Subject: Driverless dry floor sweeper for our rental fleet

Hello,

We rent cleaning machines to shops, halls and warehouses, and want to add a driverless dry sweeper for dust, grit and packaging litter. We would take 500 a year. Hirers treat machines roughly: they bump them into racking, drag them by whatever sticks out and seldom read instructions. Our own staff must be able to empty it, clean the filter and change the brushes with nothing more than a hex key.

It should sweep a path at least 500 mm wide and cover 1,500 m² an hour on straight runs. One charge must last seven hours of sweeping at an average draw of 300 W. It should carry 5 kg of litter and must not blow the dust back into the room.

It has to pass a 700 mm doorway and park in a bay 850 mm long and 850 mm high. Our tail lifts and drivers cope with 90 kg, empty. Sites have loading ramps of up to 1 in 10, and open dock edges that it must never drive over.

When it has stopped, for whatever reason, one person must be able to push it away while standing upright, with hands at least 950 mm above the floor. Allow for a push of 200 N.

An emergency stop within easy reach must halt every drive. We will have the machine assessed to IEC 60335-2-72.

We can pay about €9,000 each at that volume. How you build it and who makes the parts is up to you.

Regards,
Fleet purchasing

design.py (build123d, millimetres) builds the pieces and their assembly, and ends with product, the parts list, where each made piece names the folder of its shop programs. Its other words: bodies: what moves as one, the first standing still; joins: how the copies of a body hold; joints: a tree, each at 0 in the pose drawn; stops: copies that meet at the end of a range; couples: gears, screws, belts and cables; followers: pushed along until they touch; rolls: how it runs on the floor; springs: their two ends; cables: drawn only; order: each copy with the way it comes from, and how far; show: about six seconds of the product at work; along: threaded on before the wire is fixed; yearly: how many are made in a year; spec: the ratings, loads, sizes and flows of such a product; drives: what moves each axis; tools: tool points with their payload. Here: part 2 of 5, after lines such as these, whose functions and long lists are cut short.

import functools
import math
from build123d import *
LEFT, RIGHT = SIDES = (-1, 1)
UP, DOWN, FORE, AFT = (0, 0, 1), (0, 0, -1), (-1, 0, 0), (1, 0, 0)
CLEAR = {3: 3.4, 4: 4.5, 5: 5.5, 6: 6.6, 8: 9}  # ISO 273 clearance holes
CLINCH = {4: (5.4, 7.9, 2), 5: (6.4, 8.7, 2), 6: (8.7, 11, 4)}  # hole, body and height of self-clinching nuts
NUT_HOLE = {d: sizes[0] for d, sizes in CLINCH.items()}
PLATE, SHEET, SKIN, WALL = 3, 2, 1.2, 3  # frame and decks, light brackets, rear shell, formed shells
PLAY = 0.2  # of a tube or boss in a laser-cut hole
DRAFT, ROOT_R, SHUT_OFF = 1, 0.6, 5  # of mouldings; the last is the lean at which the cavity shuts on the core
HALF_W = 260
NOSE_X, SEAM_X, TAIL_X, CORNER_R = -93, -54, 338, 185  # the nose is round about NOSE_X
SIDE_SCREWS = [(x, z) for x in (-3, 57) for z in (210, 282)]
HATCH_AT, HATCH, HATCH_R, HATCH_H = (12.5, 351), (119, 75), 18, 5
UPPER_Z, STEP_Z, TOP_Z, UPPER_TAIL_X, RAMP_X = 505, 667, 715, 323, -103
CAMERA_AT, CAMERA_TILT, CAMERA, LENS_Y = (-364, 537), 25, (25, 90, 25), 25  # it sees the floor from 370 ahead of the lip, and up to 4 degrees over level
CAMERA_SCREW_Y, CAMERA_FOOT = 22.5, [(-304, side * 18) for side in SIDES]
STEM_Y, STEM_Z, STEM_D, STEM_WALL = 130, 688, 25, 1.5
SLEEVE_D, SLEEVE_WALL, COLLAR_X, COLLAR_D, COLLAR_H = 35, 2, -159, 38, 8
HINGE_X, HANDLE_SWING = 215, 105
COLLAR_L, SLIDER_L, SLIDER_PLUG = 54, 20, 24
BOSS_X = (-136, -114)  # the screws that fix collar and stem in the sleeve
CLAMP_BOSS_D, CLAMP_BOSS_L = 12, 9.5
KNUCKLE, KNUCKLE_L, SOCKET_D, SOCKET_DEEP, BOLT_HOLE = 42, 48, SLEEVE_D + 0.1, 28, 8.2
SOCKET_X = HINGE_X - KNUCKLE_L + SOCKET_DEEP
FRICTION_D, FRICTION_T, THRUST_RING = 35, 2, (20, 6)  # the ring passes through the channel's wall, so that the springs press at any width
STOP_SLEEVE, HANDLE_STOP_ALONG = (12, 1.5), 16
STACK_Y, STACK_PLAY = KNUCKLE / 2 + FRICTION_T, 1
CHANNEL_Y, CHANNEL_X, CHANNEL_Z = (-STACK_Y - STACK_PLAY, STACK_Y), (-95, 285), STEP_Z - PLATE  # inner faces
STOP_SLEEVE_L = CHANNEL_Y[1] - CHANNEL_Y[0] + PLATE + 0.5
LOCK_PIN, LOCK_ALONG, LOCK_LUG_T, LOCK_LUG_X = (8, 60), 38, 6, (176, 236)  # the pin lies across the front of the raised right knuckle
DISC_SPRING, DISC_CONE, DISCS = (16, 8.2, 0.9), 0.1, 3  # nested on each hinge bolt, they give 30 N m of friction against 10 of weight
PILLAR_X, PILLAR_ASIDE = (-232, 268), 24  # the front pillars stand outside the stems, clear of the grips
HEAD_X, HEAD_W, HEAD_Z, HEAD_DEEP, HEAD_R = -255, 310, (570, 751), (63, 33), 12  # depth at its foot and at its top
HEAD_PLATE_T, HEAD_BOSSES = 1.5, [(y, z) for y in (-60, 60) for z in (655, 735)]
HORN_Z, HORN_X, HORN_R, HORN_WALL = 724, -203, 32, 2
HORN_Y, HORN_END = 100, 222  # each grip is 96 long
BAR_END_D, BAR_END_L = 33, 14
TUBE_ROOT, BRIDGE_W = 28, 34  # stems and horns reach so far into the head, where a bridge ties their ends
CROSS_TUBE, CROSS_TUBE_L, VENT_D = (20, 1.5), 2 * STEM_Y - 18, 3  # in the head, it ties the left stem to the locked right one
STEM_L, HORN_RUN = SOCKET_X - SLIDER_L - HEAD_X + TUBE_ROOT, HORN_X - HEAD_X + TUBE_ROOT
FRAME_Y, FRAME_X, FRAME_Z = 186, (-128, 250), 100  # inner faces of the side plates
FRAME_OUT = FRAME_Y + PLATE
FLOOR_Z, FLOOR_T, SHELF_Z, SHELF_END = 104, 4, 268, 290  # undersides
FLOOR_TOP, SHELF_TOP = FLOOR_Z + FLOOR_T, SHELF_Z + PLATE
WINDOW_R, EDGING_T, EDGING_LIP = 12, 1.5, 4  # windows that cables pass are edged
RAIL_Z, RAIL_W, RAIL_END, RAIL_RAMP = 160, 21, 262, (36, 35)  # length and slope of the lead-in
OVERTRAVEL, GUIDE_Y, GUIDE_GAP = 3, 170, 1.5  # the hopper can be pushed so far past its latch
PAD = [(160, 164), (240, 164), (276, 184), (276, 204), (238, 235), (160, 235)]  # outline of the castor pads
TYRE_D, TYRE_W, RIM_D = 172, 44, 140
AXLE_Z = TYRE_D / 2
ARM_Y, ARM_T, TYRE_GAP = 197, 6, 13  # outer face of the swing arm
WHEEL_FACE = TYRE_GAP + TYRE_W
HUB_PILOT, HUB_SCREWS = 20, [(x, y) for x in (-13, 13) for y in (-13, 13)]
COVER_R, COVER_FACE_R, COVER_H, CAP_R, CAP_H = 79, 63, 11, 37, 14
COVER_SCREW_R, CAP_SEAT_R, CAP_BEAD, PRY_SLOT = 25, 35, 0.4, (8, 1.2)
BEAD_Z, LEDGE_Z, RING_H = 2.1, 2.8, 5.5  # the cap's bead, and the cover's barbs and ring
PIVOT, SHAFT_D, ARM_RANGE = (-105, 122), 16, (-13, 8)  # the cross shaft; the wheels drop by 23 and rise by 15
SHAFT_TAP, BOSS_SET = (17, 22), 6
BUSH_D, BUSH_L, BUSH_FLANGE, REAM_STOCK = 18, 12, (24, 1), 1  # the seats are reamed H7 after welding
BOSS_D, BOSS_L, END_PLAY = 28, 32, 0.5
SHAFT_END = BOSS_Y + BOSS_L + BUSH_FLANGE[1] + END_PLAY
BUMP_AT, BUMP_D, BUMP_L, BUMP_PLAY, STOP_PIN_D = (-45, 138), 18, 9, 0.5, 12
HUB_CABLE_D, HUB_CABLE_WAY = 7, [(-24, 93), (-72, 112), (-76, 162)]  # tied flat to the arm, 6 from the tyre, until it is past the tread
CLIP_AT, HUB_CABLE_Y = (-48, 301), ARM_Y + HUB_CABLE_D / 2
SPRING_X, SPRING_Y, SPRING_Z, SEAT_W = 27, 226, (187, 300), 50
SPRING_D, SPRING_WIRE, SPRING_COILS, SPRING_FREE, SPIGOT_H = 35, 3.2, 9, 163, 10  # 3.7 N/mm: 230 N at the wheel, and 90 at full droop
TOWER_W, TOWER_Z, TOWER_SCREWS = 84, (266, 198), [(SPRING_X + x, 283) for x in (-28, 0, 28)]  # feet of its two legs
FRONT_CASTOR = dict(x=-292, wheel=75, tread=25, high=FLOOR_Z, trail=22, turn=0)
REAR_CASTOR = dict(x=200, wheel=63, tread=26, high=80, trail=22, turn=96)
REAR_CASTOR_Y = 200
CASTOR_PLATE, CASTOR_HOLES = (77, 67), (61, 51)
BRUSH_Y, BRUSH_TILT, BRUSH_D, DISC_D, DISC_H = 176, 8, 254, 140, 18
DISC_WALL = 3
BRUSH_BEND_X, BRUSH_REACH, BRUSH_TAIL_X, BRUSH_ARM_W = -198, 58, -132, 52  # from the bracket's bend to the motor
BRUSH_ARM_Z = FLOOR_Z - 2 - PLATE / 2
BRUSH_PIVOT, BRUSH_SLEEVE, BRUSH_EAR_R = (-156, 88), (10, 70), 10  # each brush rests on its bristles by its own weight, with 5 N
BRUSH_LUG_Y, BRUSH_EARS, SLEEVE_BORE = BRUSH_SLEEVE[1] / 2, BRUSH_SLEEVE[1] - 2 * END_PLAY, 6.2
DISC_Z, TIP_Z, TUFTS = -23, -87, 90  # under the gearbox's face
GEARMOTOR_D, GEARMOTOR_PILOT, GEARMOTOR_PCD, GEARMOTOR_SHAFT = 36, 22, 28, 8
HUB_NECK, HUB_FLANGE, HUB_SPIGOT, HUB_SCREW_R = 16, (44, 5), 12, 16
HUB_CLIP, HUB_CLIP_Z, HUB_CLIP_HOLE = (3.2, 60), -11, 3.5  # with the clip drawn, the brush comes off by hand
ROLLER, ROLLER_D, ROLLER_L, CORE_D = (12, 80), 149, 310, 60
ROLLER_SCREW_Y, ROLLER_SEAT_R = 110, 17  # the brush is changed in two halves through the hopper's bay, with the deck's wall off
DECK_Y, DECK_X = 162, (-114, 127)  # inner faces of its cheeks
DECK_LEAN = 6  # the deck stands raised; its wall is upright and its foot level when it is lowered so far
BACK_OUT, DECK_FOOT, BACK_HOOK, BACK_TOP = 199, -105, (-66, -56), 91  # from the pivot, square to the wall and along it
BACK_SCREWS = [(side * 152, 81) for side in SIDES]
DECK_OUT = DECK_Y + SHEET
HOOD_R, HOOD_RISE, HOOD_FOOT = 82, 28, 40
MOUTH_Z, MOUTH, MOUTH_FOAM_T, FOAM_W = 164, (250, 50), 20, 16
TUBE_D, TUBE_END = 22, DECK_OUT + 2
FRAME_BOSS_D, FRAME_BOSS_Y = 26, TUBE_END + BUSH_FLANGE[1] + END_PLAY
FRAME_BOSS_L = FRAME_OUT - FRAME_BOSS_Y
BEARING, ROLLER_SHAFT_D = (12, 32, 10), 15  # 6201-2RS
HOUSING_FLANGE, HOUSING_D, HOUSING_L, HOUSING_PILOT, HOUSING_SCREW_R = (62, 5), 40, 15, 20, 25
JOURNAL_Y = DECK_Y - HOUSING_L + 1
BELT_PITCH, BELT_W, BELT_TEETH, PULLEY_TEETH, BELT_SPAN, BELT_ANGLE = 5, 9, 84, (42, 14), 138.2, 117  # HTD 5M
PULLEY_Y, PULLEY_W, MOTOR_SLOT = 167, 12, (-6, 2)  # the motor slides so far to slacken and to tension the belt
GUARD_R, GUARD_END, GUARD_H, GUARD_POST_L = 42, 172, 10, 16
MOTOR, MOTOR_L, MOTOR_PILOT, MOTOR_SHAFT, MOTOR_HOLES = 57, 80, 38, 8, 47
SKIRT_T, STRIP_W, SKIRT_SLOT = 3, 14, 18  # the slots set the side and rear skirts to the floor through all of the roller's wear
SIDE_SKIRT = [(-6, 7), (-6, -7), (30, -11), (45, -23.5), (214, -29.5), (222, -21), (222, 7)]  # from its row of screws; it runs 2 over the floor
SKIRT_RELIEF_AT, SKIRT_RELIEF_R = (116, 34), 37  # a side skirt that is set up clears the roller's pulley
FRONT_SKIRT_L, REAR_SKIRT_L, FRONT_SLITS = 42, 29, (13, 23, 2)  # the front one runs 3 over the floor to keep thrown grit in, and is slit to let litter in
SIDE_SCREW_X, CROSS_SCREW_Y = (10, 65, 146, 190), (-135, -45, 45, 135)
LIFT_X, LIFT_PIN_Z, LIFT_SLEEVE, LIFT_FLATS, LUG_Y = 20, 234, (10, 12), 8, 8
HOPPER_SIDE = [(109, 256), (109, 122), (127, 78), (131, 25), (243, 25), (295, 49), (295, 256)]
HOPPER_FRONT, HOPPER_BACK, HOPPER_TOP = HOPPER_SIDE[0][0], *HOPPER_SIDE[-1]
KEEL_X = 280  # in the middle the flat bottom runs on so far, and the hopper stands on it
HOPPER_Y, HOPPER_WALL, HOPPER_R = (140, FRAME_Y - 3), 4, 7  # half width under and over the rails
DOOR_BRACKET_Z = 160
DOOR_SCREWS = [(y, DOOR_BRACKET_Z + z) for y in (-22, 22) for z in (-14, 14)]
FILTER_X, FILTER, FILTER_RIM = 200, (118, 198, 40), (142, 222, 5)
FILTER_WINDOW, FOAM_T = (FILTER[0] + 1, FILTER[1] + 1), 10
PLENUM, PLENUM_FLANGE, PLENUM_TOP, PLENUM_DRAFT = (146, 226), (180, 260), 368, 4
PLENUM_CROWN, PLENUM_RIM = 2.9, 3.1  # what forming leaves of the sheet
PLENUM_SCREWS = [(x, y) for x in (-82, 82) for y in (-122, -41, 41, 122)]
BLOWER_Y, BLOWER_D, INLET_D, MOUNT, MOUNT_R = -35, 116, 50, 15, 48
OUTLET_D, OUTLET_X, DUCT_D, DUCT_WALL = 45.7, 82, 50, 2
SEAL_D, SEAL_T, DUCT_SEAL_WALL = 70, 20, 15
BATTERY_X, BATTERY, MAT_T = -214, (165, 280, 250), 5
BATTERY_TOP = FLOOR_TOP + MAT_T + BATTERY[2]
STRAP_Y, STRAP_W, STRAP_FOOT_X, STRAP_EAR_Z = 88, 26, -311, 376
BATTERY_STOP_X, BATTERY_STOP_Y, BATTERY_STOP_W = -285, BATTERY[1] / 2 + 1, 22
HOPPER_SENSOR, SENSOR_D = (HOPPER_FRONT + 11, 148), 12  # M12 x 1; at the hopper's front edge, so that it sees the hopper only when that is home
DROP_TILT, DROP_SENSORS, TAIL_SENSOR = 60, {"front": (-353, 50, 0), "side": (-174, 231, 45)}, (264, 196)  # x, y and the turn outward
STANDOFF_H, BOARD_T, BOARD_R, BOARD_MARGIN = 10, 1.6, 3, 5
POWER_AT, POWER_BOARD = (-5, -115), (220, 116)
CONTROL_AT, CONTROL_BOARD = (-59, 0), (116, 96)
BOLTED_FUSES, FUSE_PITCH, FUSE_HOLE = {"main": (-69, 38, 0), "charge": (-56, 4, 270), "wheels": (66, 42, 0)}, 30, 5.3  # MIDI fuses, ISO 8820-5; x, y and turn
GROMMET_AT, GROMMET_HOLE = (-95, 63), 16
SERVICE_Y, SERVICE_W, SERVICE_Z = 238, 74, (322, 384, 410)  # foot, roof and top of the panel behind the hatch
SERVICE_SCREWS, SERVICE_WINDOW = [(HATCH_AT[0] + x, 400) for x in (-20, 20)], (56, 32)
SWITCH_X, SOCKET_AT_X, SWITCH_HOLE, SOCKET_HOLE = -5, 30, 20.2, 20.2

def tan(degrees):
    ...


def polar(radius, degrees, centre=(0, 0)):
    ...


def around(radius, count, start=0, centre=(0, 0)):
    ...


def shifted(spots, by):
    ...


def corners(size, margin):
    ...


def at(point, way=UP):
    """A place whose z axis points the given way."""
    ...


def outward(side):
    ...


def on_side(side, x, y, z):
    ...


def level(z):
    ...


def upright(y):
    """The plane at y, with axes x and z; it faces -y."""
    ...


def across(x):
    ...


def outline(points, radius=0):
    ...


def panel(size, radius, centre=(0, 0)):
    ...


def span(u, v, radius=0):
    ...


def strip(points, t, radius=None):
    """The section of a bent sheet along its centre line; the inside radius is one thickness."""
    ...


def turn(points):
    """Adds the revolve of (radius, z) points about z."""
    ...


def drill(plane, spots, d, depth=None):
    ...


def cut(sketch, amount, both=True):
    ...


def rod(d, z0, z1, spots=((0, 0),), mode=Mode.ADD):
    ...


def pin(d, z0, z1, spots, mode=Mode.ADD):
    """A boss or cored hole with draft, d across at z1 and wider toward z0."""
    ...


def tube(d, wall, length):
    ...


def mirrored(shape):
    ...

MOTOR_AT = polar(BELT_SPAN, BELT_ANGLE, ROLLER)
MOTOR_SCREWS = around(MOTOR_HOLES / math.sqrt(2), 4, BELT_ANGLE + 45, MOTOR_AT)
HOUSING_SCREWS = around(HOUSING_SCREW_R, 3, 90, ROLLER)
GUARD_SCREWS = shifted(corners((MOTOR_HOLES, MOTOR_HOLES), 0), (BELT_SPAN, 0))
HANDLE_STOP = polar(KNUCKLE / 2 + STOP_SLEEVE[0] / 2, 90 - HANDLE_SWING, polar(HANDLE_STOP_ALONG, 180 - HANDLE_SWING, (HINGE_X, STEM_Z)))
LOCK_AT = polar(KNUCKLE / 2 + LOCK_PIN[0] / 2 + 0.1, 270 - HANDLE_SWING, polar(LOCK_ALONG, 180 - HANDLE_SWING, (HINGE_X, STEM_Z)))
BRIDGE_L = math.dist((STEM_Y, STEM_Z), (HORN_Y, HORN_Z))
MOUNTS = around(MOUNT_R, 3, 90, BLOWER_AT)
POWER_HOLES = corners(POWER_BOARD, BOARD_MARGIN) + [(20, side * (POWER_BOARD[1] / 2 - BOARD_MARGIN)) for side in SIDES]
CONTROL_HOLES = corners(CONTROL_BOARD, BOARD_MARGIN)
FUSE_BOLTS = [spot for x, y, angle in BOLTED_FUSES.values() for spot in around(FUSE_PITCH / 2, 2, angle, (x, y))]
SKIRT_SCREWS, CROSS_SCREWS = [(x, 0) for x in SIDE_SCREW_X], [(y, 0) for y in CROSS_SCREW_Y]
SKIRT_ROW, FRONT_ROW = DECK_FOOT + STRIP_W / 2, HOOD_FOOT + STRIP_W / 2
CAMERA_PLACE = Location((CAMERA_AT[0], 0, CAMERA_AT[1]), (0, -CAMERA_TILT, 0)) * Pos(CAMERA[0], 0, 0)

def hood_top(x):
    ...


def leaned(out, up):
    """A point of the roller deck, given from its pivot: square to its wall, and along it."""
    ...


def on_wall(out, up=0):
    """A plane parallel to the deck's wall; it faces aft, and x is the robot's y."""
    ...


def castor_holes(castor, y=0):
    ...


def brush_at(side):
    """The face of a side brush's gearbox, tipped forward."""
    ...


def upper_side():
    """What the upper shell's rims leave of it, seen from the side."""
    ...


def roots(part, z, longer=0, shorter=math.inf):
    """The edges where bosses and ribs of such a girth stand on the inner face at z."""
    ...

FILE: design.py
def make_rail():
    """A ledge for the hopper; its sloped end leads the drawer in, and its upturned end is the stop."""
    x, z = HOPPER_FRONT - OVERTRAVEL - PLATE / 2, -PLATE / 2
    with BuildPart() as rail:
        extrude(Plane.XZ * strip([polar(RAIL_RAMP[0], -RAIL_RAMP[1], (RAIL_END, z)), (RAIL_END, z), (x, z), (x, 24)], PLATE), RAIL_W / 2, both=True)
    return rail.part


def make_hopper_guide():
    """Under the shelf; it keeps the half-drawn hopper level."""
    edge, end = HOPPER_TOP + GUIDE_GAP, SHELF_END - 2
    with BuildPart() as guide:
        extrude(outline([(HOPPER_FRONT, edge), (RAIL_END, edge), (end, SHELF_Z - PLATE), (end, SHELF_Z), (HOPPER_FRONT, SHELF_Z)]), PLATE)
    return guide.part


def make_castor_pad():
    with BuildPart() as pad:
        extrude(outline(PAD, 6), FLOOR_T)
        drill(Plane.XY, castor_holes(REAR_CASTOR, REAR_CASTOR_Y), NUT_HOLE[6])
        drill(Plane.XY, [TAIL_SENSOR], SENSOR_D)
    return pad.part


def make_stop_pin():
    with BuildPart() as stop:
        rod(STOP_PIN_D, 0, PLATE + BUMP_L)
        chamfer(stop.edges().filter_by(GeomType.CIRCLE), 0.5)
    return stop.part


def make_battery_stop():
    """A gusset on each side of the battery; it hangs the floor plate on the bulkhead, level with the shelf."""
    back, w = FRAME_X[0], BATTERY_STOP_W
    with BuildPart() as stop:
        extrude(outline([(back, FLOOR_TOP), (back, SHELF_TOP), (back - w / 2, SHELF_TOP), (BATTERY_STOP_X, FLOOR_TOP + w / 2), (BATTERY_STOP_X, FLOOR_TOP)]), PLATE)
        cut(outline([(back - w, FLOOR_TOP + w), (back - w, SHELF_TOP - 2 * w), (BATTERY_STOP_X + 2 * w, FLOOR_TOP + w)], 8), PLATE)
    return stop.part


def make_frame_boss(bore_d=SHAFT_D):
    length, r, bore, mouth = FRAME_BOSS_L, FRAME_BOSS_D / 2, bore_d / 2, SHAFT_D / 2 + 0.5
    with BuildPart() as boss:
        turn([(mouth, 0), (r - 0.5, 0), (r, 0.5), (r, length - 0.5), (r - 0.5, length), (mouth, length), (bore, length - mouth + bore), (bore, mouth - bore)])
        drill(across(r), [(0, BOSS_SET)], 5, r - 2)
    return boss.part


def make_battery_strap():
    x, foot, top, ear = BATTERY_X - BATTERY[0] / 2 - SHEET / 2, FLOOR_TOP + SHEET / 2, BATTERY_TOP + SHEET / 2, FRAME_X[0] - SHEET / 2
    with BuildPart() as strap:
        extrude(Plane.XZ * strip([(STRAP_FOOT_X - 8, foot), (x, foot), (x, top), (ear, top), (ear, STRAP_EAR_Z + 10)], SHEET), STRAP_W / 2, both=True)
        drill(level(foot), [(STRAP_FOOT_X, 0)], CLEAR[5], SHEET)
        with BuildSketch(across(ear)), Locations((0, STRAP_EAR_Z)):  # lets the strap be drawn down on the battery
            SlotCenterToCenter(4, CLEAR[5], rotation=90)
        extrude(amount=SHEET, both=True, mode=Mode.SUBTRACT)
    return strap.part


def make_battery_mat():
    with BuildPart() as mat:
        extrude(panel(BATTERY, 6), MAT_T)
        drill(Plane.XY, shifted(castor_holes(FRONT_CASTOR)[2:], (-BATTERY_X, 0)), CLINCH[6][1] + 2)
    return mat.part


def make_service_panel():
    foot, roof, top = SERVICE_Z
    face, root = -SERVICE_Y + SHEET / 2, -FRAME_OUT - SHEET / 2
    with BuildPart() as service:
        extrude(across(HATCH_AT[0]) * strip([(face, foot), (face, roof), (root, roof), (root, top)], SHEET), SERVICE_W / 2, both=True)
        drill(upright(face), [(SWITCH_X, HATCH_AT[1])], SWITCH_HOLE, SHEET)
        drill(upright(face), [(SOCKET_AT_X, HATCH_AT[1])], SOCKET_HOLE, SHEET)
        drill(upright(root), SERVICE_SCREWS, CLEAR[4], SHEET)
    return service.part


def make_camera_bracket():
    back, z = Plane(CAMERA_PLACE * across(SHEET / 2).location), UPPER_Z + PLATE + SHEET / 2
    middle = (back.origin.X, back.origin.Z)
    with BuildPart() as bracket:
        line = [(CAMERA_FOOT[0][0] + 8, z), (middle[0] + (middle[1] - z) * tan(CAMERA_TILT), z), polar(8, 90 + CAMERA_TILT, middle)]
        extrude(Plane.XZ * strip(line, SHEET), CAMERA_SCREW_Y + 8, both=True)
        drill(level(z), CAMERA_FOOT, CLEAR[4], SHEET)
        drill(back, [(side * CAMERA_SCREW_Y, 0) for side in SIDES], CLEAR[3], SHEET)
    return bracket.part


# ---------------------------------------------------------------- suspension and wheels

def make_cross_shaft():
    with BuildPart() as shaft:
        rod(SHAFT_D - 0.04, -SHAFT_END, SHAFT_END)
        chamfer(shaft.edges().filter_by(GeomType.CIRCLE), 1)
        for side in SIDES:
            drill(level(side * SHAFT_END), [(0, 0)], 8, SHAFT_TAP[0])
            drill(level(side * SHAFT_END), [(0, 0)], 6.8, SHAFT_TAP[1])
    return shaft.part


def make_swing_arm_right():
    y, seat = ARM_Y - ARM_T / 2, SPRING_Z[0] - ARM_T / 2
    x0, x1, neck = SPRING_X - SEAT_W / 2, SPRING_X + SEAT_W / 2, seat - 14
    reach, angle = math.dist(PIVOT, BUMP_AT), math.degrees(math.atan2(BUMP_AT[1] - PIVOT[1], BUMP_AT[0] - PIVOT[0]))
    slack = math.degrees(BUMP_PLAY / reach)
    travel = CenterArc(PIVOT, reach, angle - ARM_RANGE[1] + slack, ARM_RANGE[1] - ARM_RANGE[0] - 2 * slack)
    runs = [Line(a, b) for a, b in zip(HUB_CABLE_WAY, HUB_CABLE_WAY[1:])]
    with BuildPart() as arm:
        with BuildSketch(upright(ARM_Y)):
            add(outline([polar(20, 110, PIVOT), polar(20, 250, PIVOT), polar(32, 250, (0, AXLE_Z)), polar(32, 340, (0, AXLE_Z)), (x1, neck - 10), (x1, neck), (x0, neck), (-56, neck + 4)]))
            with Locations(PIVOT):
                Circle(20)
            with Locations((0, AXLE_Z)):
                Circle(32)
            SlotArc(travel, BUMP_D + 2 * BUMP_PLAY, mode=Mode.SUBTRACT)
        extrude(amount=ARM_T)
        extrude(across(x0) * strip([(y, neck - 5), (y, seat), (SPRING_Y + 21, seat)], ARM_T), SEAT_W)
        drill(upright(y), [PIVOT], BOSS_D + PLAY)
        drill(upright(y), [(0, AXLE_Z)], HUB_PILOT + PLAY)
        drill(upright(y), shifted(HUB_SCREWS, (0, AXLE_Z)), CLEAR[6])
        drill(upright(y), [run @ 0.5 + (run % 0.5).cross(Vector(UP)) * 8 * side for run in runs for side in SIDES], ARM_T)  # for two cable ties
        drill(level(seat), [(SPRING_X, SPRING_Y)], 5, ARM_T)
    return arm.part


def make_swing_arm_left():
    return mirrored(make_swing_arm_right())


def make_arm_boss(bore_d=BUSH_D):
    r, bore, mouth = BOSS_D / 2, bore_d / 2, BUSH_D / 2 + 0.5
    with BuildPart() as boss:
        turn([(mouth, 0), (r - 0.5, 0), (r, 0.5), (r, BOSS_L - 0.5), (r - 0.5, BOSS_L), (mouth, BOSS_L), (bore, BOSS_L - mouth + bore), (bore, mouth - bore)])
    return boss.part


def make_spring_tower():
    """Takes the spring's upper end; its outer leg carries the rear shell."""
    inner, outer, roof = FRAME_OUT + PLATE / 2, HALF_W - SKIN - PLATE / 2, SPRING_Z[1] + PLATE / 2
    with BuildPart() as tower:
        extrude(Plane.YZ * strip([(inner, TOWER_Z[0]), (inner, roof), (outer, roof), (outer, TOWER_Z[1])], PLATE), TOWER_W / 2, both=True)
        drill(upright(inner), shifted(TOWER_SCREWS, (-SPRING_X, 0)), NUT_HOLE[6], PLATE)
        drill(upright(outer), shifted(SIDE_SCREWS, (-SPRING_X, 0)), NUT_HOLE[4], PLATE)
        drill(level(roof), [(0, SPRING_Y)], NUT_HOLE[5], PLATE)
    return tower.part


def make_spring_spigot():
    r, bore = SPRING_D / 2 - SPRING_WIRE - 0.5, CLEAR[5] / 2
    with BuildPart() as spigot:
        turn([(bore, 0), (r, 0), (r, SPIGOT_H - 2), (r - 2, SPIGOT_H), (bore, SPIGOT_H)])
    return spigot.part


def make_spring():
    return tube(SPRING_D, SPRING_WIRE, SPRING_Z[1] - SPRING_Z[0])


def ring_sectors(section):
    """Three sectors round the wheel cover's ring; the section is taken from the cap's seat."""
    with BuildPart() as sectors:
        for angle in (20, 140, 260):
            revolve(Rot(0, 0, angle) * (Plane.XZ * outline(shifted(section, (CAP_SEAT_R, COVER_H)))), Axis.Z, 20)
    return sectors.part


def barb_windows():
    return ring_sectors([(-CAP_BEAD - 0.2, -3), (1.7, -3), (1.5, LEDGE_Z), (-CAP_BEAD - 0.08, LEDGE_Z)])


def make_wheel_cover():
    under, screws = COVER_H - 2.5, around(COVER_SCREW_R, 3, 90)
    crown = (-CAP_BEAD - 0.15, RING_H)
    ring = [(-CAP_BEAD, 0), crown, (-1.8, RING_H), (-2, 0)]
    with BuildPart() as cover:
        turn([(0, under), (COVER_FACE_R - 0.7, under), (COVER_R - 2.5, 0), (COVER_R, 0), (COVER_R, 1.5), (COVER_FACE_R, COVER_H),
              *shifted(ring, (CAP_SEAT_R, COVER_H)), (0, COVER_H)])
        pin(8, under, 0, screws)
        fillet(roots(cover, under), ROOT_R)
        fillet([e for e in cover.edges().filter_by(GeomType.CIRCLE) if round(e.radius, 1) in (COVER_FACE_R - 0.7, CAP_SEAT_R - 2)], ROOT_R)
        pin(CLEAR[4], 0, COVER_H, screws, Mode.SUBTRACT)
        add(ring_sectors([(-1, LEDGE_Z), (0, LEDGE_Z), crown, (-1, RING_H)]))  # barbs for the cap's bead
        add(barb_windows(), mode=Mode.SUBTRACT)
    return cover.part


def pry_slot():
    with BuildPart() as slot:
        extrude(panel((PRY_SLOT[0], 6), 0, (0, CAP_R - 1)), PRY_SLOT[1], taper=5 * DRAFT)
    return slot.part


def make_wheel_cap():
    """Its bead lets go at 30 degrees, and a screwdriver in the slot prises it off the cover's screws."""
    seat, lean = CAP_SEAT_R + 0.05, CAP_H * tan(2 * DRAFT)
    with BuildPart() as cap:
        turn([(0, CAP_H - 2), (seat - lean, CAP_H - 2), (seat, LEDGE_Z), (seat - CAP_BEAD, BEAD_Z), (seat, 0), (CAP_R, 0), (CAP_R - lean, CAP_H), (0, CAP_H)])
        fillet(cap.edges().group_by(Axis.Z)[-1], 2)
        fillet(cap.edges().filter_by(GeomType.CIRCLE).filter_by_position(Axis.Z, CAP_H - 2.1, CAP_H - 1.99).sort_by(lambda e: e.radius)[0], 2 * ROOT_R)
        add(pry_slot(), mode=Mode.SUBTRACT)
    return cap.part


# ---------------------------------------------------------------- side brushes

def make_brush_bracket():
    z, ear, foot = BRUSH_ARM_Z, (BRUSH_EARS - PLATE) / 2, BRUSH_PIVOT[1] - BRUSH_EAR_R
    face = Plane(Pos(0, -BRUSH_Y, 0) * brush_at(RIGHT))
    with BuildPart() as bracket:
        line = [(BRUSH_TAIL_X, z), (BRUSH_BEND_X, z), polar(BRUSH_REACH + BRUSH_ARM_W / 2, 180 + BRUSH_TILT, (BRUSH_BEND_X, z))]
        extrude(Plane.XZ * strip(line, PLATE), BRUSH_ARM_W / 2, both=True)
        fillet(bracket.edges().filter_by(lambda e: abs(e.length - PLATE) < 0.01).sort_by(Axis.X)[:2], 20)
        extrude(across(BRUSH_PIVOT[0]) * strip([(-ear, foot), (-ear, z), (ear, z), (ear, foot)], PLATE), BRUSH_EAR_R + 3, both=True)
        fillet(bracket.edges().filter_by(Axis.Y).group_by(Axis.Z)[0], BRUSH_EAR_R)
        drill(Plane.XZ, [BRUSH_PIVOT], BRUSH_SLEEVE[0] + PLAY)
        drill(face, [(0, 0)], GEARMOTOR_PILOT + PLAY)
        drill(face, around(GEARMOTOR_PCD / 2, 4, 45), CLEAR[3])
    return bracket.part


def make_brush_lug():
    with BuildPart() as lug:
        with BuildSketch() as sketch:
            add(span((-BRUSH_EAR_R - 3, BRUSH_EAR_R + 3), (-BRUSH_EAR_R, FLOOR_Z - BRUSH_PIVOT[1])))
            fillet(sketch.vertices().group_by(Axis.Y)[0], BRUSH_EAR_R)
        extrude(amount=FLOOR_T)
        Hole(SLEEVE_BORE / 2)
    return lug.part


def make_brush_hub():
    neck, flange, spigot, bore = HUB_NECK / 2, HUB_FLANGE[0] / 2, HUB_SPIGOT / 2 - 0.05, GEARMOTOR_SHAFT / 2
    top, shoulder, foot = -5.5, DISC_Z + HUB_FLANGE[1], DISC_Z - 3
    with BuildPart() as hub:
        turn([(bore, foot), (spigot - 0.5, foot), (spigot, foot + 0.5), (spigot, DISC_Z), (flange, DISC_Z), (flange, shoulder - 0.5), (flange - 0.5, shoulder),
              (neck, shoulder), (neck, top - 0.5), (neck - 0.5, top), (bore + 0.4, top), (bore, top - 0.4)])
        drill(level(DISC_Z), around(HUB_SCREW_R, 3, 60), 4)
        drill(Plane.XZ, [(0, HUB_CLIP_Z)], HUB_CLIP_HOLE)
    return hub.part


def make_brush_disc():
    r, top, foot = DISC_D / 2, DISC_Z, DISC_Z - DISC_H
    outside, inside = [(r - 12, top), (r - 0.3, top - 8)], [(r - 3.4, top - 9.6), (r - 13, top - DISC_WALL)]
    with BuildPart() as disc:
        with BuildSketch(Plane.XZ) as section:
            add(outline([(HUB_SPIGOT / 2, top), *outside, (r, foot), (r - DISC_WALL, foot), *inside, (HUB_SPIGOT / 2, top - DISC_WALL)]))
            for knees, radius in ((inside, DISC_WALL / 2), (outside, 1.5 * DISC_WALL)):
                fillet([section.vertices().sort_by_distance(knee)[0] for knee in knees], radius)
        revolve(axis=Axis.Z)
        drill(level(top), around(HUB_SCREW_R, 3, 60), CLEAR[4])
    return disc.part


# ---------------------------------------------------------------- roller deck

def deck_cheek(driven):
    front, back = DECK_X
    crest = polar(GUARD_END - 2, BELT_ANGLE, ROLLER)
    ridge = [polar(GUARD_R - 6, BELT_ANGLE + side * 90, crest) for side in SIDES] if driven else [(-30, hood_top(-30) + 6)]
    edge = [leaned(SIDE_SKIRT[0][0], DECK_FOOT), leaned(BACK_OUT + 12, DECK_FOOT), (back, HOOD_FOOT + 10), (back, PIVOT[1]), leaned(BACK_OUT + 12, BACK_TOP), (30, hood_top(30) + 12),
            *ridge, (front - 8, PIVOT[1] + 14), (front - 8, PIVOT[1] - 14), (front, PIVOT[1] - 28)]
    (seat, lip), wall, slot = BACK_HOOK, BACK_OUT - SHEET, BACK_OUT + 2 * PLAY
    hook = [(wall, seat), (slot, seat), (slot, lip - 2), (slot + 2, lip), (slot + 40, lip), (slot + 40, BACK_TOP + 10), (wall, BACK_TOP + 10)]
    with BuildPart() as cheek:
        with BuildSketch():
            add(outline(edge, 4))
            add(outline([leaned(*point) for point in hook]), mode=Mode.SUBTRACT)  # the wall's shoulder drops in here
            with Locations((ROLLER[0], 0)):  # the roller comes out downward
                SlotCenterToCenter(2 * ROLLER[1], HOUSING_PILOT + PLAY, rotation=90, mode=Mode.SUBTRACT)
            if driven:  # slots to tension the belt
                for spots, d in ((MOTOR_SCREWS, CLEAR[4]), ([MOTOR_AT], MOTOR_PILOT + PLAY)):
                    with Locations(*shifted(spots, polar(sum(MOTOR_SLOT) / 2, BELT_ANGLE))):
                        SlotCenterToCenter(MOTOR_SLOT[1] - MOTOR_SLOT[0], d, rotation=BELT_ANGLE, mode=Mode.SUBTRACT)
        extrude(amount=SHEET)
        if driven:  # a lip shuts the guard's open end
            section = Plane(crest, x_dir=polar(1, BELT_ANGLE), z_dir=polar(1, BELT_ANGLE - 90))
            extrude(section * strip([(-1, SHEET / 2), (6, SHEET / 2), (6, -GUARD_POST_L)], SHEET), GUARD_R - 10, both=True)
        drill(Plane.XY, [PIVOT], TUBE_D + PLAY)
        drill(Plane.XY, HOUSING_SCREWS, CLEAR[4])
        drill(Plane.XY, [leaned(x, SKIRT_ROW) for x in SIDE_SCREW_X], NUT_HOLE[4])
    return cheek.part


def make_drive_cheek():
    return deck_cheek(True)


def make_idler_cheek():
    return deck_cheek(False)


def make_roller_hood():
    r, flange = HOOD_R + SHEET / 2, on_wall(BACK_OUT - 1.5 * SHEET)
    knee, crown = (ROLLER[0] - r, ROLLER[1] + r * tan((90 - HOOD_RISE) / 2)), polar(r, 90 + HOOD_RISE, ROLLER)
    run = -flange.to_local_coords(Vector(crown[0], 0, crown[1])).Z / math.cos(math.radians(HOOD_RISE - DECK_LEAN))
    middle, corner = (polar(length, HOOD_RISE, crown) for length in (run / 2, run))
    with BuildPart() as hood:
        extrude(Plane.XZ * strip([(knee[0], HOOD_FOOT), knee, middle], SHEET, HOOD_R), DECK_Y, both=True)
        extrude(Plane.XZ * strip([middle, corner, leaned(BACK_OUT - 1.5 * SHEET, BACK_TOP)], SHEET), DECK_Y, both=True)
        drill(across(knee[0]), shifted(CROSS_SCREWS, (0, FRONT_ROW)), NUT_HOLE[4], SHEET)
        drill(flange, BACK_SCREWS, NUT_HOLE[5], SHEET)
    return hood.part


def make_deck_wall():
    """It hangs in the cheeks by its shoulders; with two thumb screws undone it lifts out, and the roller lies open."""
    with BuildPart() as wall:
        with BuildSketch():
            add(span((-DECK_OUT, DECK_OUT), (BACK_HOOK[0], BACK_TOP)))
            add(span((END_PLAY - DECK_Y, DECK_Y - END_PLAY), (DECK_FOOT, 0)))
        extrude(amount=SHEET)
        cut(panel(MOUTH, 10, (0, MOUTH_Z - PIVOT[1])), SHEET)
        drill(Plane.XY, shifted(CROSS_SCREWS, (0, SKIRT_ROW)), NUT_HOLE[4])
        drill(Plane.XY, BACK_SCREWS, CLEAR[5])
    return wall.part


def make_pivot_tube():
    bore, seat, deep = (BUSH_D - REAM_STOCK) / 2, BUSH_D / 2, BUSH_L + 1
    end = [(TUBE_D / 2, 0), (seat + 0.5, 0), (seat, 0.5), (seat, deep), (bore, deep + 0.3)]
    with BuildPart() as part:
        turn(end + [(r, 2 * TUBE_END - z) for r, z in end[::-1]])
    return part.part


def make_lift_lug():
    """The deck hangs by the top of this window on the actuator's pin, and is free to ride up."""
    x0, x1, ledge = LIFT_X - 31, LIFT_X + 34, LIFT_PIN_Z + LIFT_SLEEVE[0] / 2
    with BuildPart() as lug:
        extrude(outline([(x0, hood_top(x0)), (x1, hood_top(x1)), (x1, ledge), (x1 - 7, ledge + 7), (x0 + 7, ledge + 7), (x0, ledge)]), PLATE)
        cut(outline([(x, hood_top(x) + 4) for x in (x0 + 8, x1 - 8)] + [(x1 - 8, ledge), (x0 + 8, ledge)], 3), PLATE)
    return lug.part


def make_bearing_housing():
    flange, r, seat, pilot, bore = HOUSING_FLANGE[0] / 2, HOUSING_D / 2, BEARING[1] / 2 - 0.01, HOUSING_PILOT / 2, BEARING[0] / 2 + 0.5
    floor = HOUSING_L - 1 - BEARING[2]
    with BuildPart() as housing:
        turn([(bore, -SHEET), (pilot - 0.5, -SHEET), (pilot, 0.5 - SHEET), (pilot, 0), (flange, 0), (flange, HOUSING_FLANGE[1]), (r, HOUSING_FLANGE[1]), (r, HOUSING_L - 0.5),
              (r - 0.5, HOUSING_L), (seat + 0.5, HOUSING_L), (seat, HOUSING_L - 0.5), (seat, floor), (seat - 2.5, floor), (seat - 2.5, floor - 1), (bore, floor - 1)])
        drill(Plane.XY, around(HOUSING_SCREW_R, 3), 4)
    return housing.part


def make_roller_shaft():
    r, journal, seat = ROLLER_SHAFT_D / 2, BEARING[0] / 2 + 0.005, BEARING[0] / 2 - 0.01  # m5 under the bearings; the pulley slides on
    end, driven = JOURNAL_Y + BEARING[2], PULLEY_Y + PULLEY_W
    with BuildPart() as shaft:
        turn([(0, -end), (journal - 0.5, -end), (journal, 0.5 - end), (journal, -JOURNAL_Y), (r, -JOURNAL_Y), (r, JOURNAL_Y), (journal, JOURNAL_Y), (journal, end),
              (seat, end + 1), (seat, driven - 0.5), (seat - 0.5, driven), (0, driven)])
        cut(across(BEARING[0] / 2) * span((-r, r), (PULLEY_Y, driven)), 1)  # flat for the set screw
        drill(Plane.YZ, [(0, side * ROLLER_SCREW_Y) for side in SIDES], 5)
    return shaft.part


def guard_body(inset):
    with BuildPart() as body:
        with BuildSketch():
            SlotCenterPoint((GUARD_END, 0), (0, 0), 2 * (GUARD_R - inset))
        extrude(amount=GUARD_H - inset, taper=2 * DRAFT)
        fillet(body.edges().group_by(Axis.Z)[-1], 3 - inset)
        split(bisect_by=Plane((GUARD_END, 0, 0), z_dir=(1, 0, tan(SHUT_OFF))), keep=Keep.BOTTOM)
    return body.part


def make_belt_guard():
    """Open at the motor's end, so that it slides out downward."""
    with BuildPart() as guard:
        add(guard_body(0))
        add(guard_body(SHEET), mode=Mode.SUBTRACT)
        pin(CLEAR[4], 0, GUARD_H, GUARD_SCREWS, Mode.SUBTRACT)
    return guard.part


def band(shape, spots, t, slots=()):
    """A skirt or its clamping strip, about its row of screws; a slot is given by its screw's place and its travel."""
    with BuildPart() as part:
        with BuildSketch():
            add(shape)
            for x, travel in slots:
                with Locations((x, -travel / 2)):
                    SlotCenterToCenter(travel, CLEAR[4], rotation=90, mode=Mode.SUBTRACT)
        extrude(amount=t)
        drill(Plane.XY, spots, CLEAR[4])
    return part.part


def cross_band(below):
    return span((1 - DECK_Y, DECK_Y - 1), (-below, STRIP_W / 2), 2)

def make_front_skirt():
    count, pitch, width = FRONT_SLITS
    with BuildSketch() as skirt:
        add(cross_band(FRONT_SKIRT_L))
        with Locations((0, -FRONT_SKIRT_L)), GridLocations(pitch, 0, count, 1):
            SlotOverall(2 * FRONT_SKIRT_L - STRIP_W - 2, width, rotation=90, mode=Mode.SUBTRACT)
    return band(skirt.sketch, CROSS_SCREWS, SKIRT_T)


def make_rear_skirt():
    return band(cross_band(REAR_SKIRT_L), CROSS_SCREWS, SKIRT_T, [(y, SKIRT_SLOT) for y in CROSS_SCREW_Y])


def make_cross_strip():
    return band(cross_band(STRIP_W / 2), CROSS_SCREWS, SHEET)


def make_side_skirt():
    """It is set by swinging it about its first screw, so its slots grow toward the rear."""
    first, *others = SIDE_SCREW_X
    with BuildSketch() as skirt:
        add(outline(SIDE_SKIRT, 2))
        with Locations(SKIRT_RELIEF_AT):
            Circle(SKIRT_RELIEF_R, mode=Mode.SUBTRACT)
    return band(skirt.sketch, SKIRT_SCREWS, SKIRT_T, [(x, math.ceil(SKIRT_SLOT * (x - first) / (BACK_OUT - first))) for x in others])


def make_side_strip():
    return band(span((SIDE_SKIRT[0][0] + 4, SIDE_SKIRT[-1][0] - 12), (-STRIP_W / 2, STRIP_W / 2), 2), SKIRT_SCREWS, SHEET)


def gasket(window, t):
    # soft self-adhesive polyurethane; the slip film on its sliding face is left out
    with BuildPart() as foam:
        extrude(panel([s + 2 * FOAM_W for s in window[:2]], 16), t)
        cut(panel(window, 10), t)
    return foam.part


def make_mouth_gasket():
    return gasket(MOUTH, MOUTH_FOAM_T)


# ---------------------------------------------------------------- hopper and air path

@functools.cache
def hopper_body(inset):
    heel, tail = HOPPER_SIDE[4:6]
    with BuildPart() as body:
        with BuildSketch(Plane.XZ):
            add(outline([*HOPPER_SIDE[:4], (HOPPER_BACK, heel[1]), HOPPER_SIDE[-1]]))
            if inset:
                offset(amount=-inset, kind=Kind.INTERSECTION)
        extrude(amount=HOPPER_Y[1] - inset, both=True)
        for side in SIDES:  # the shoulders ride on the rails, and the hopper is carried by them
            cut(across(FILTER_X) * span((side * (HOPPER_Y[0] - inset), side * HALF_W), (0, RAIL_Z + inset)), TAIL_X)
            keel, a, b = Vector(KEEL_X, 0, heel[1]), *[Vector(x, side * HOPPER_Y[0], z) for x, z in (heel, tail)]
            split(bisect_by=Plane(keel, z_dir=(b - keel).cross(a - keel) * side).offset(inset))
        hollow = [e for e in body.edges() if abs(abs(e.center().Y) - HOPPER_Y[0] + inset) < 0.01 and abs(e.center().Z - RAIL_Z - inset) < 0.01 and e.length > 100]
        fillet(hollow, HOPPER_R + inset)
        fillet([e for e in body.edges() if is_corner(body.part, e)], HOPPER_R - inset)
    return body.part


def is_corner(shape, edge):
    a, b = [f.normal_at(edge @ 0.5) for f in shape.faces() if any(edge.is_same(e) for e in f.edges())]
    return a.get_angle(b) > 5


def make_hopper():
    with BuildPart() as hopper:
        add(hopper_body(0))
        add(hopper_body(HOPPER_WALL), mode=Mode.SUBTRACT)
        cut(across(HOPPER_FRONT) * panel(MOUTH, 10, (0, MOUTH_Z)), 2 * HOPPER_WALL)
        cut(level(HOPPER_TOP) * panel(FILTER_WINDOW, 8, (FILTER_X, 0)), 2 * HOPPER_WALL)
        drill(across(HOPPER_BACK), DOOR_SCREWS, CLEAR[4], 2 * HOPPER_WALL)
    return hopper.part


def make_drawer_bracket():
    web, foot, y = HOPPER_BACK + SHEET / 2, TAIL_X - SKIN - SHEET / 2, 42
    with BuildPart() as bracket:
        extrude(level(DOOR_BRACKET_Z) * strip([(foot, -y - 24), (foot, -y), (web, -y), (web, y), (foot, y), (foot, y + 24)], SHEET), 26, both=True)
        drill(across(web), DOOR_SCREWS, NUT_HOLE[4], SHEET)
    return bracket.part


def make_filter_gasket():
    return gasket(FILTER, FOAM_T)


def plenum_body(inset=0, crown=0):
    with BuildPart() as body:
        extrude(panel([s - 2 * inset for s in PLENUM], 20 - inset), PLENUM_TOP - SHELF_TOP - crown, taper=PLENUM_DRAFT)
        fillet(body.edges().group_by(Axis.Z)[-1], 8 - inset)
    return body.part


def make_filter_hood():
    top = level(PLENUM_TOP - SHELF_TOP)
    with BuildPart() as hood:
        extrude(panel(PLENUM_FLANGE, 0), PLENUM_RIM)
        add(plenum_body())
        add(plenum_body(WALL, PLENUM_CROWN), mode=Mode.SUBTRACT)
        drill(Plane.XY, PLENUM_SCREWS, CLEAR[4])
        drill(top, [(0, BLOWER_Y)], INLET_D, 2 * WALL)
        drill(top, shifted(MOUNTS, (-FILTER_X, 0)), CLEAR[4], 2 * WALL)
    return hood.part


def make_inlet_seal():
    return tube(SEAL_D, (SEAL_D - INLET_D) / 2, SEAL_T)


def make_duct():
    return tube(DUCT_D, DUCT_WALL, TAIL_X - 4 - (FILTER_X + OUTLET_X - 18))


def make_duct_seal():
    return tube(SEAL_D, DUCT_SEAL_WALL, SEAL_T)


# ---------------------------------------------------------------- handle

def make_channel():
    """Houses one stem of the handle, and carries its hinge."""
    left, right, floor, top = CHANNEL_Y[0] - PLATE / 2, CHANNEL_Y[1] + PLATE / 2, CHANNEL_Z - PLATE / 2, TOP_Z - PLATE
    with BuildPart() as channel:
        extrude(across(CHANNEL_X[0]) * strip([(left, top), (left, floor), (right, floor), (right, top)], PLATE), CHANNEL_X[1] - CHANNEL_X[0])
        ramp = upper_side()[3:5]
        cut(Plane.XZ * outline([*ramp, (ramp[1][0], top)]), KNUCKLE)
        end = CHANNEL_X[1] + 2 * PLATE
        extrude(Plane.XZ * strip([(PILLAR_X[0], floor), (end, floor), (end, top)], PLATE), STACK_Y - 2 * PLATE, both=True)
        extrude(level(floor) * panel((22, 2 * PILLAR_ASIDE + 22), 6, (PILLAR_X[0], 0)), PLATE / 2, both=True)  # foot for either side's pillar
        drill(Plane.XZ, [(HINGE_X, STEM_Z), HANDLE_STOP], BOLT_HOLE)
        drill(upright(left), [(HINGE_X, STEM_Z)], THRUST_RING[0] + PLAY, PLATE)
        drill(upright(left), [HANDLE_STOP], STOP_SLEEVE[0] + PLAY, PLATE)
        drill(level(floor), [(PILLAR_X[1], 0)] + [(PILLAR_X[0], side * PILLAR_ASIDE) for side in SIDES], CLEAR[6])
    return channel.part


def make_lock_lug():
    """One on each side of the right slot; through the pin they take 79 N m, a push of 200 N on the raised handle."""
    (x0, x1), crown = LOCK_LUG_X, LOCK_PIN[0] + 2
    with BuildPart() as lug:
        with BuildSketch():
            add(span((x0, x1), (TOP_Z, TOP_Z + 4)))
            with Locations(LOCK_AT):
                Circle(crown)
            add(outline([(x0, TOP_Z + 4), (x1, TOP_Z + 4), polar(crown, 55, LOCK_AT), polar(crown, 135, LOCK_AT)]))
        extrude(amount=LOCK_LUG_T)
        drill(Plane.XY, [LOCK_AT], BOLT_HOLE)
    return lug.part


def make_knuckle():
    """About the hinge bolt; the sleeve's socket opens to -x."""
    with BuildPart() as knuckle:
        with BuildSketch(Plane.XZ):
            Circle(KNUCKLE / 2)
            add(span((-KNUCKLE_L, 0), (-KNUCKLE / 2, KNUCKLE / 2)))
        extrude(amount=KNUCKLE / 2, both=True)
        drill(Plane.XZ, [(0, 0)], BOLT_HOLE)
        drill(across(-KNUCKLE_L), [(0, 0)], SOCKET_D, SOCKET_DEEP)
    return knuckle.part


def make_stop_sleeve():
    return tube(*STOP_SLEEVE, STOP_SLEEVE_L)


def make_sleeve():
    start = COLLAR_X + COLLAR_H
    with BuildPart() as sleeve:
        add(tube(SLEEVE_D, SLEEVE_WALL, SOCKET_X - start))
        drill(across(SLEEVE_D / 2), [(0, x - start) for x in BOSS_X], CLAMP_BOSS_D + PLAY, 3 * SLEEVE_WALL)
    return sleeve.part


def make_clamp_boss(tapped=True):
    with BuildPart() as boss:
        rod(CLAMP_BOSS_D, 0, CLAMP_BOSS_L)
        chamfer(boss.edges().filter_by(GeomType.CIRCLE), 0.4)
        if tapped:
            Hole(3)
    return boss.part


def make_collar():
    r, plug, bore = COLLAR_D / 2, SLEEVE_D / 2 - SLEEVE_WALL - 0.15, STEM_D / 2 + 0.1
    with BuildPart() as collar:
        turn([(bore + 0.5, 0), (r - 1.5, 0), (r, 1.5), (r, COLLAR_H), (plug, COLLAR_H), (plug, COLLAR_L - 1), (plug - 1, COLLAR_L), (bore, COLLAR_L), (bore, 0.5)])
        drill(across(plug), [(0, x - COLLAR_X) for x in BOSS_X], CLEAR[6], 6)
    return collar.part


def make_stem():
    with BuildPart() as stem:
        add(tube(STEM_D, STEM_WALL, STEM_L))
        drill(Plane.YZ, [(0, STEM_L - SLIDER_PLUG / 2)], 4)
        drill(across(STEM_D / 2), [(0, x - HEAD_X + TUBE_ROOT) for x in BOSS_X], CLEAR[6], 3 * STEM_WALL)
    return stem.part


def make_slider():
    r, plug = SLEEVE_D / 2 - SLEEVE_WALL - 0.15, STEM_D / 2 - STEM_WALL - 0.05
    with BuildPart() as slider:
        turn([(0, -SLIDER_PLUG), (plug - 1, -SLIDER_PLUG), (plug, 1 - SLIDER_PLUG), (plug, 0), (r, 0), (r, SLIDER_L - 1), (r - 1, SLIDER_L), (0, SLIDER_L)])
        drill(Plane.YZ, [(0, -SLIDER_PLUG / 2)], 4)
    return slider.part


def make_head_plate():
    with BuildPart() as plate:
        extrude(span((1 - HEAD_W / 2, HEAD_W / 2 - 1), (HEAD_Z[0] + 1, HEAD_Z[1] - 1), HEAD_R - 1), HEAD_PLATE_T)
        drill(Plane.XY, [(side * y, z) for side in SIDES for y, z in ((STEM_Y, STEM_Z), (HORN_Y, HORN_Z))], STEM_D + PLAY)
        drill(Plane.XY, HEAD_BOSSES, 5.3)
    return plate.part


def make_tube_bridge():
    with BuildPart() as bridge:
        with BuildSketch():
            SlotCenterPoint((BRIDGE_L / 2, 0), (0, 0), BRIDGE_W)
        extrude(amount=SHEET)
        drill(Plane.XY, [(0, 0), (BRIDGE_L, 0)], STEM_D + PLAY)
    return bridge.part


def make_cross_tube():
    """Both ends are notched to the stems; the hole vents it while it is welded."""
    middle = CROSS_TUBE_L / 2
    with BuildPart() as part:
        add(tube(*CROSS_TUBE, CROSS_TUBE_L))
        drill(Plane.YZ, [(0, middle + side * STEM_Y) for side in SIDES], STEM_D + PLAY)
        drill(across(CROSS_TUBE[0] / 2), [(0, middle)], VENT_D, 2 * CROSS_TUBE[1])
    return part.part


def head_body(inset):
    """The handle's head lies face up here: x is the robot's -y, y its height over the head's foot."""
    high = HEAD_Z[1] - HEAD_Z[0]
    with BuildPart() as body:
        extrude(span((inset - HEAD_W / 2, HEAD_W / 2 - inset), (inset, high - inset), HEAD_R - inset), HEAD_DEEP[0] + 5, taper=1.5 * DRAFT)
        split(bisect_by=Plane((0, 0, HEAD_DEEP[0]), x_dir=AFT, z_dir=(0, HEAD_DEEP[0] - HEAD_DEEP[1], high)).offset(-inset), keep=Keep.BOTTOM)
        fillet(body.faces().filter_by(GeomType.PLANE).sort_by(Axis.Z)[-1].edges(), 6 - inset)
    return body.part


def make_head():
    wall, high = 2.5, HEAD_Z[1] - HEAD_Z[0]
    with BuildPart() as head:
        add(head_body(0))
        add(head_body(wall), mode=Mode.SUBTRACT)
        for y, z in HEAD_BOSSES:
            spot = [(y, z - HEAD_Z[0])]
            deep = HEAD_DEEP[0] - (HEAD_DEEP[0] - HEAD_DEEP[1]) * spot[0][1] / high
            pin(9.6, deep - 1.3, 0, spot)
            pin(3.1, 0, deep - wall - 0.5, spot, Mode.SUBTRACT)
        fillet([e for f in head.faces() if f.center().Z > 1 for wire in f.inner_wires() for e in wire.edges()], ROOT_R)
    return head.part


def make_horn():
    """A grip of the handlebar: out of the head along x, then outward along y."""
    with BuildPart() as horn:
        with BuildLine():
            FilletPolyline((0, 0), (HORN_RUN, 0), (HORN_RUN, HORN_END - HORN_Y), radius=HORN_R)
        with BuildSketch(Plane.YZ):
            Circle(STEM_D / 2)
            Circle(STEM_D / 2 - HORN_WALL, mode=Mode.SUBTRACT)
        sweep()
    return horn.part


# ---------------------------------------------------------------- circuit boards

def bare_board(size, holes):
    with BuildPart() as board:
        extrude(panel(size, BOARD_R), BOARD_T)
        drill(Plane.XY, holes, 3.2)
    return board.part


def make_power_board():
    with BuildPart() as board:
        add(bare_board(POWER_BOARD, POWER_HOLES))
        drill(Plane.XY, FUSE_BOLTS, FUSE_HOLE)
    return board.part


def make_control_board():
    return bare_board(CONTROL_BOARD, CONTROL_HOLES)


# ---------------------------------------------------------------- bought: fasteners

def socket(d, z, deep):
    with BuildSketch(level(z)) as key:
        RegularPolygon(d / 2, 6, major_radius=False)
    cut(key.sketch, -deep, both=False)


def shank(d, length):
    return [(d / 2, 0.12 * d - length), (0.38 * d, -length), (0, -length)]


@functools.cache
def cap_screw(d, length):  # ISO 4762
    r = {3: 5.5, 4: 7, 5: 8.5, 6: 10, 8: 13}[d] / 2
    with BuildPart() as screw:
        turn([(0, d), (0.9 * r, d), (r, 0.9 * d), (r, 0), (d / 2, 0), *shank(d, length)])
        socket(0.8 * d, d, 0.55 * d)
    return screw.part


@functools.cache
def button_screw(d, length):  # ISO 7380
    with BuildPart() as screw:
        turn([(0, 0.55 * d), (0.4 * d, 0.55 * d), (0.7 * d, 0.38 * d), (0.95 * d, 0.08 * d), (0.95 * d, 0), (d / 2, 0), *shank(d, length)])
        socket(0.62 * d, 0.55 * d, 0.3 * d)
    return screw.part


@functools.cache
def sunk_screw(d, length):  # ISO 10642
    with BuildPart() as screw:
        turn([(0, 0), (1.12 * d, 0), (d / 2, -0.62 * d), *shank(d, length)])
        socket(0.62 * d, 0, 0.4 * d)
    return screw.part


@functools.cache
def tapping_screw(d, length):
    with BuildPart() as screw:
        turn([(0, 0.8 * d), (0.62 * d, 0.8 * d), (0.95 * d, 0.45 * d), (0.95 * d, 0), (d / 2, 0), (d / 2, 0.8 * d - length), (0.1 * d, -length), (0, -length)])
        socket(0.6 * d, 0.8 * d, 0.45 * d)
    return screw.part


@functools.cache
def set_screw(d, length):  # ISO 4026
    with BuildPart() as screw:
        turn([(0, 0), (d / 2, 0), *shank(d, length)])
        socket(d / 2, 0, 0.45 * d)
    return screw.part


@functools.cache
def wood_screw(d, length):
    with BuildPart() as screw:
        turn([(0, 0), (d, 0), (d / 2, -d / 2), (d / 2, 1.2 * d - length), (0.04 * d, -length), (0, -length)])
        socket(0.6 * d, 0, 0.4 * d)
    return screw.part


@functools.cache
def clinch_nut(d):
    hole, body, high = CLINCH[d]
    with BuildPart() as nut:
        turn([(d / 2, -0.9), (hole / 2, -0.9), (hole / 2, 0), (body / 2, 0), (body / 2, high), (d / 2, high)])
    return nut.part


@functools.cache
def press_stud(d, length):
    with BuildPart() as stud:
        turn([(0, 0), (d / 2, 0), *[(r, -z) for r, z in shank(d, length)]])
    return stud.part


def lock_nut(d):  # ISO 7040
    flats, hexagon, high = {6: (10, 5.2, 7), 8: (13, 6.8, 9.2)}[d]
    with BuildPart() as nut:
        with BuildSketch():
            RegularPolygon(flats / 2, 6, major_radius=False)
        extrude(amount=hexagon)
        rod(flats - 1, hexagon, high)
        Hole(d / 2)
    return nut.part


def washer(d, bore, t):
    return tube(d, (d - bore) / 2, t)


def make_disc_spring():  # DIN 2093 A 16, as fitted
    outer, inner, t = DISC_SPRING[0] / 2, DISC_SPRING[1] / 2, DISC_SPRING[2]
    with BuildPart() as spring:
        turn([(inner, DISC_CONE), (outer, 0), (outer, t), (inner, t + DISC_CONE)])
    return spring.part


def make_wall_screw():  # DIN 653 M5 x 10
    with BuildPart() as screw:
        turn([(0, 4), (9.5, 4), (10, 3.5), (10, 0), (2.5, 0), *shank(5, 10)])
        rod(1.2, 0, 4, around(10.2, 24), Mode.SUBTRACT)
    return screw.part


def r_clip(wire, length, pin_d):  # DIN 11024
    """As fitted on a pin along z, with the straight leg on x and the loop toward -x."""
    grip, loop, bend, y = (pin_d + wire) / 2 + 0.05, 2.4 * wire, 2 * wire, 3.2 * wire
    x = math.sqrt((grip + bend) ** 2 - y**2)
    back = -x - math.sqrt((bend + loop) ** 2 - (y - loop) ** 2)
    f, g, tip = loop / (loop + bend), grip / (grip + bend), length + back - loop - wire / 2
    with BuildPart() as clip:
        with BuildLine() as path:
            leg = Line((tip, 0), (back, 0))
            for end in ((back - f * (x + back), loop + f * (y - loop)), (-g * x, g * y), (g * x, g * y), (x + 0.77 * bend, y - 0.64 * bend)):
                leg = TangentArc(leg @ 1, end, tangent=leg % 1)
        with BuildSketch(across(tip)):
            Circle(wire / 2)
        sweep(path=path.line)
    return clip.part


def make_lock_pin():
    d, grip = LOCK_PIN
    with BuildPart() as part:
        turn([(0, 11.5), (d / 2, 11.5), (d / 2, 2.5), (6, 2.5), (6, 0), (d / 2, 0), *shank(d, grip + 8.5)])
        with Locations(at((0, 0, 20), outward(RIGHT))):
            Torus(11.6, 0.9)
    return part.part


def dowel(d, length):
    with BuildPart() as part:
        rod(d, -length / 2, length / 2)
        chamfer(part.edges().filter_by(GeomType.CIRCLE), 0.1 * d)
    return part.part


def make_magnet():
    with BuildPart() as magnet:
        rod(10, 0, 3)
        chamfer(magnet.edges().filter_by(GeomType.CIRCLE), 0.15)
    return magnet.part


def hex_standoff(d, flats, high):
    with BuildPart() as standoff:
        with BuildSketch():
            RegularPolygon(flats / 2, 6, major_radius=False)
        extrude(amount=high)
        rod(d, -2 * d, 0)
        drill(level(high), [(0, 0)], d, 2 * d + 1)
    return standoff.part


def make_bush():
    r, (flange, t) = SHAFT_D / 2 + 0.02, BUSH_FLANGE
    with BuildPart() as bush:
        turn([(r, t), (flange / 2, t), (flange / 2, 0), (BUSH_D / 2, 0), (BUSH_D / 2, t + 0.8 - BUSH_L), (BUSH_D / 2 - 0.4, t - BUSH_L), (r, t - BUSH_L)])
    return bush.part


def make_grommet():
    r = GROMMET_HOLE / 2
    with BuildPart() as grommet:
        turn([(r - 2, -2), (r + 2, -2), (r + 2, 0), (r, 0), (r, PLATE), (r + 2, PLATE), (r + 2, PLATE + 2), (r - 2, PLATE + 2)])
    return grommet.part


def edging(window):
    """A U-section strip round a window in the frame."""
    with BuildPart() as part:
        extrude(level(-EDGING_T) * panel([s + 2 * EDGING_LIP for s in window], WINDOW_R + EDGING_LIP), PLATE + 2 * EDGING_T)
        cut(panel([s + 4 * EDGING_LIP for s in window], 0), PLATE, both=False)
        extrude(panel(window, WINDOW_R), PLATE)
        cut(panel([s - 2 * EDGING_T for s in window], WINDOW_R - EDGING_T), 2 * PLATE)
    return part.part


def make_cable_clip():
    high = HUB_CABLE_Y - FRAME_OUT
    with BuildPart() as clip:
        extrude(panel((20, 20), 2), 2)
        with BuildSketch(Plane.XZ):
            add(span((-2, 2), (0, high)))
            with Locations((0, high)):
                Circle(5)
                Circle(3.5, mode=Mode.SUBTRACT)
            add(span((-2.5, 2.5), (high, high + 6)), mode=Mode.SUBTRACT)
        extrude(amount=5, both=True)
    return clip.part


def make_rubber_mount():
    with BuildPart() as mount:
        rod(MOUNT, 0, MOUNT)
        for z in (0, MOUNT):
            drill(level(z), [(0, 0)], 4, 6)
    return mount.part


def make_bar_end():
    with BuildPart() as end:
        rod(BAR_END_D, 6 - BAR_END_L, 6)
        fillet(end.edges().group_by(Axis.Z)[-1], 2)
        rod(0.97 * STEM_D, 6 - BAR_END_L, 0, mode=Mode.SUBTRACT)
    return end.part


# ---------------------------------------------------------------- bought: running gear and brushes

def make_hub_stator():
    pilot = HUB_PILOT / 2
    core = [(25, 0), (8.5, 0), (8.5, 13), (34, 13), (34, 9), (60, 9), (60, 35), (34, 35), (34, 29), (8.5, 29), (8.5, 40), (0, 40)]
    with BuildPart() as stator:
        turn([(0, -ARM_T), (pilot - 0.5, -ARM_T), (pilot, 0.5 - ARM_T), (pilot, 0), (25, 0), *shifted(core, (0, TYRE_GAP))])
        drill(Plane.XY, HUB_SCREWS, 6, 9)
        with BuildSketch(level(TYRE_GAP + 9)) as slots:
            with PolarLocations(51, 27):
                Rectangle(20, 3)
        cut(slots.sketch, 26, both=False)
    return stator.part


def make_hub_rotor():
    rim = RIM_D / 2
    with BuildPart() as rotor:
        turn(shifted([(17.55, 1), (rim, 1), (rim, TYRE_W), (0, TYRE_W), (0, 41), (17.55, 41), (17.55, 31), (31, 31), (31, 39), (61, 39), (61, 5), (23, 5), (23, 12), (17.55, 12)], (0, TYRE_GAP)))
        drill(level(WHEEL_FACE), around(COVER_SCREW_R, 3, 90), 4, 11)
    return rotor.part


def make_tyre():
    with BuildPart() as tyre:
        rod(TYRE_D, TYRE_GAP, WHEEL_FACE)
        fillet(tyre.edges().filter_by(GeomType.CIRCLE), 6)
        Hole(RIM_D / 2)
    return tyre.part


def castor_plate():
    with BuildPart() as plate:
        extrude(panel(CASTOR_PLATE, 6), -2.5)
        turn([(0, -2.5), (16, -2.5), (21, -6.5), (4.5, -6.5), (4.5, -13.7), (7, -13.7), (6, -15.5), (0, -15.5)])  # upper race and king pin
        drill(Plane.XY, corners(CASTOR_HOLES, 0), 6.5)
    return plate.part


def castor_axle(castor):
    return -castor["trail"], castor["wheel"] / 2 - castor["high"]


def castor_fork(castor):
    y, crown, (x, z) = castor["tread"] / 2 + 4.25, -11, castor_axle(castor)
    with BuildPart() as fork:
        extrude(Plane.YZ * strip([(-y, z - 12), (-y, crown - 1.25), (y, crown - 1.25), (y, z - 12)], 2.5, 1.5), 50, both=True)
        extrude(Plane.XZ * outline([(22, crown), (22, crown - 10), (x + 7, z - 9), (x - 7, z - 9), (x - 7, crown - 8), (-22, crown)]), 30, both=True, mode=Mode.INTERSECT)
        rod(42, crown, -6.6)  # lower race
        drill(level(crown), [(0, 0)], 9.2, 6)
        with Locations(at((x, 0, z), outward(RIGHT))):
            Cylinder(4, 2 * y + 5)
        for side in SIDES:
            with Locations(on_side(side, x, y + 2.75, z)):
                Cone(6.5, 4, 3)
    return fork.part


def castor_wheel(castor):
    w = castor["tread"] / 2
    with BuildPart() as wheel:
        rod(castor["wheel"], -w, w)
        fillet(wheel.edges().filter_by(GeomType.CIRCLE), 5)
        for side in SIDES:
            drill(level(side * w), [(0, 0)], 0.7 * castor["wheel"], 3)
        rod(18, -w - 2.8, w + 2.8)
        Hole(4.1)
    return wheel.part


def make_gearmotor():
    with BuildPart() as motor:
        rod(GEARMOTOR_D, -39.5, 0)
        chamfer(motor.edges().filter_by(GeomType.CIRCLE), 0.4)
        rod(GEARMOTOR_D - 0.2, -96.5, -39.5)
        rod(11, -98.5, -96.5)
        rod(GEARMOTOR_PILOT, 0, 2.5)
        for side in SIDES:  # terminals
            extrude(level(-96.5) * panel((0.5, 3.2), 0, (side * 12, 0)), -6)
        drill(Plane.XY, around(GEARMOTOR_PCD / 2, 4, 45), 3, 7)
        drill(Plane.XY, [(0, 0)], GEARMOTOR_SHAFT + 0.2, 7)
    return motor.part
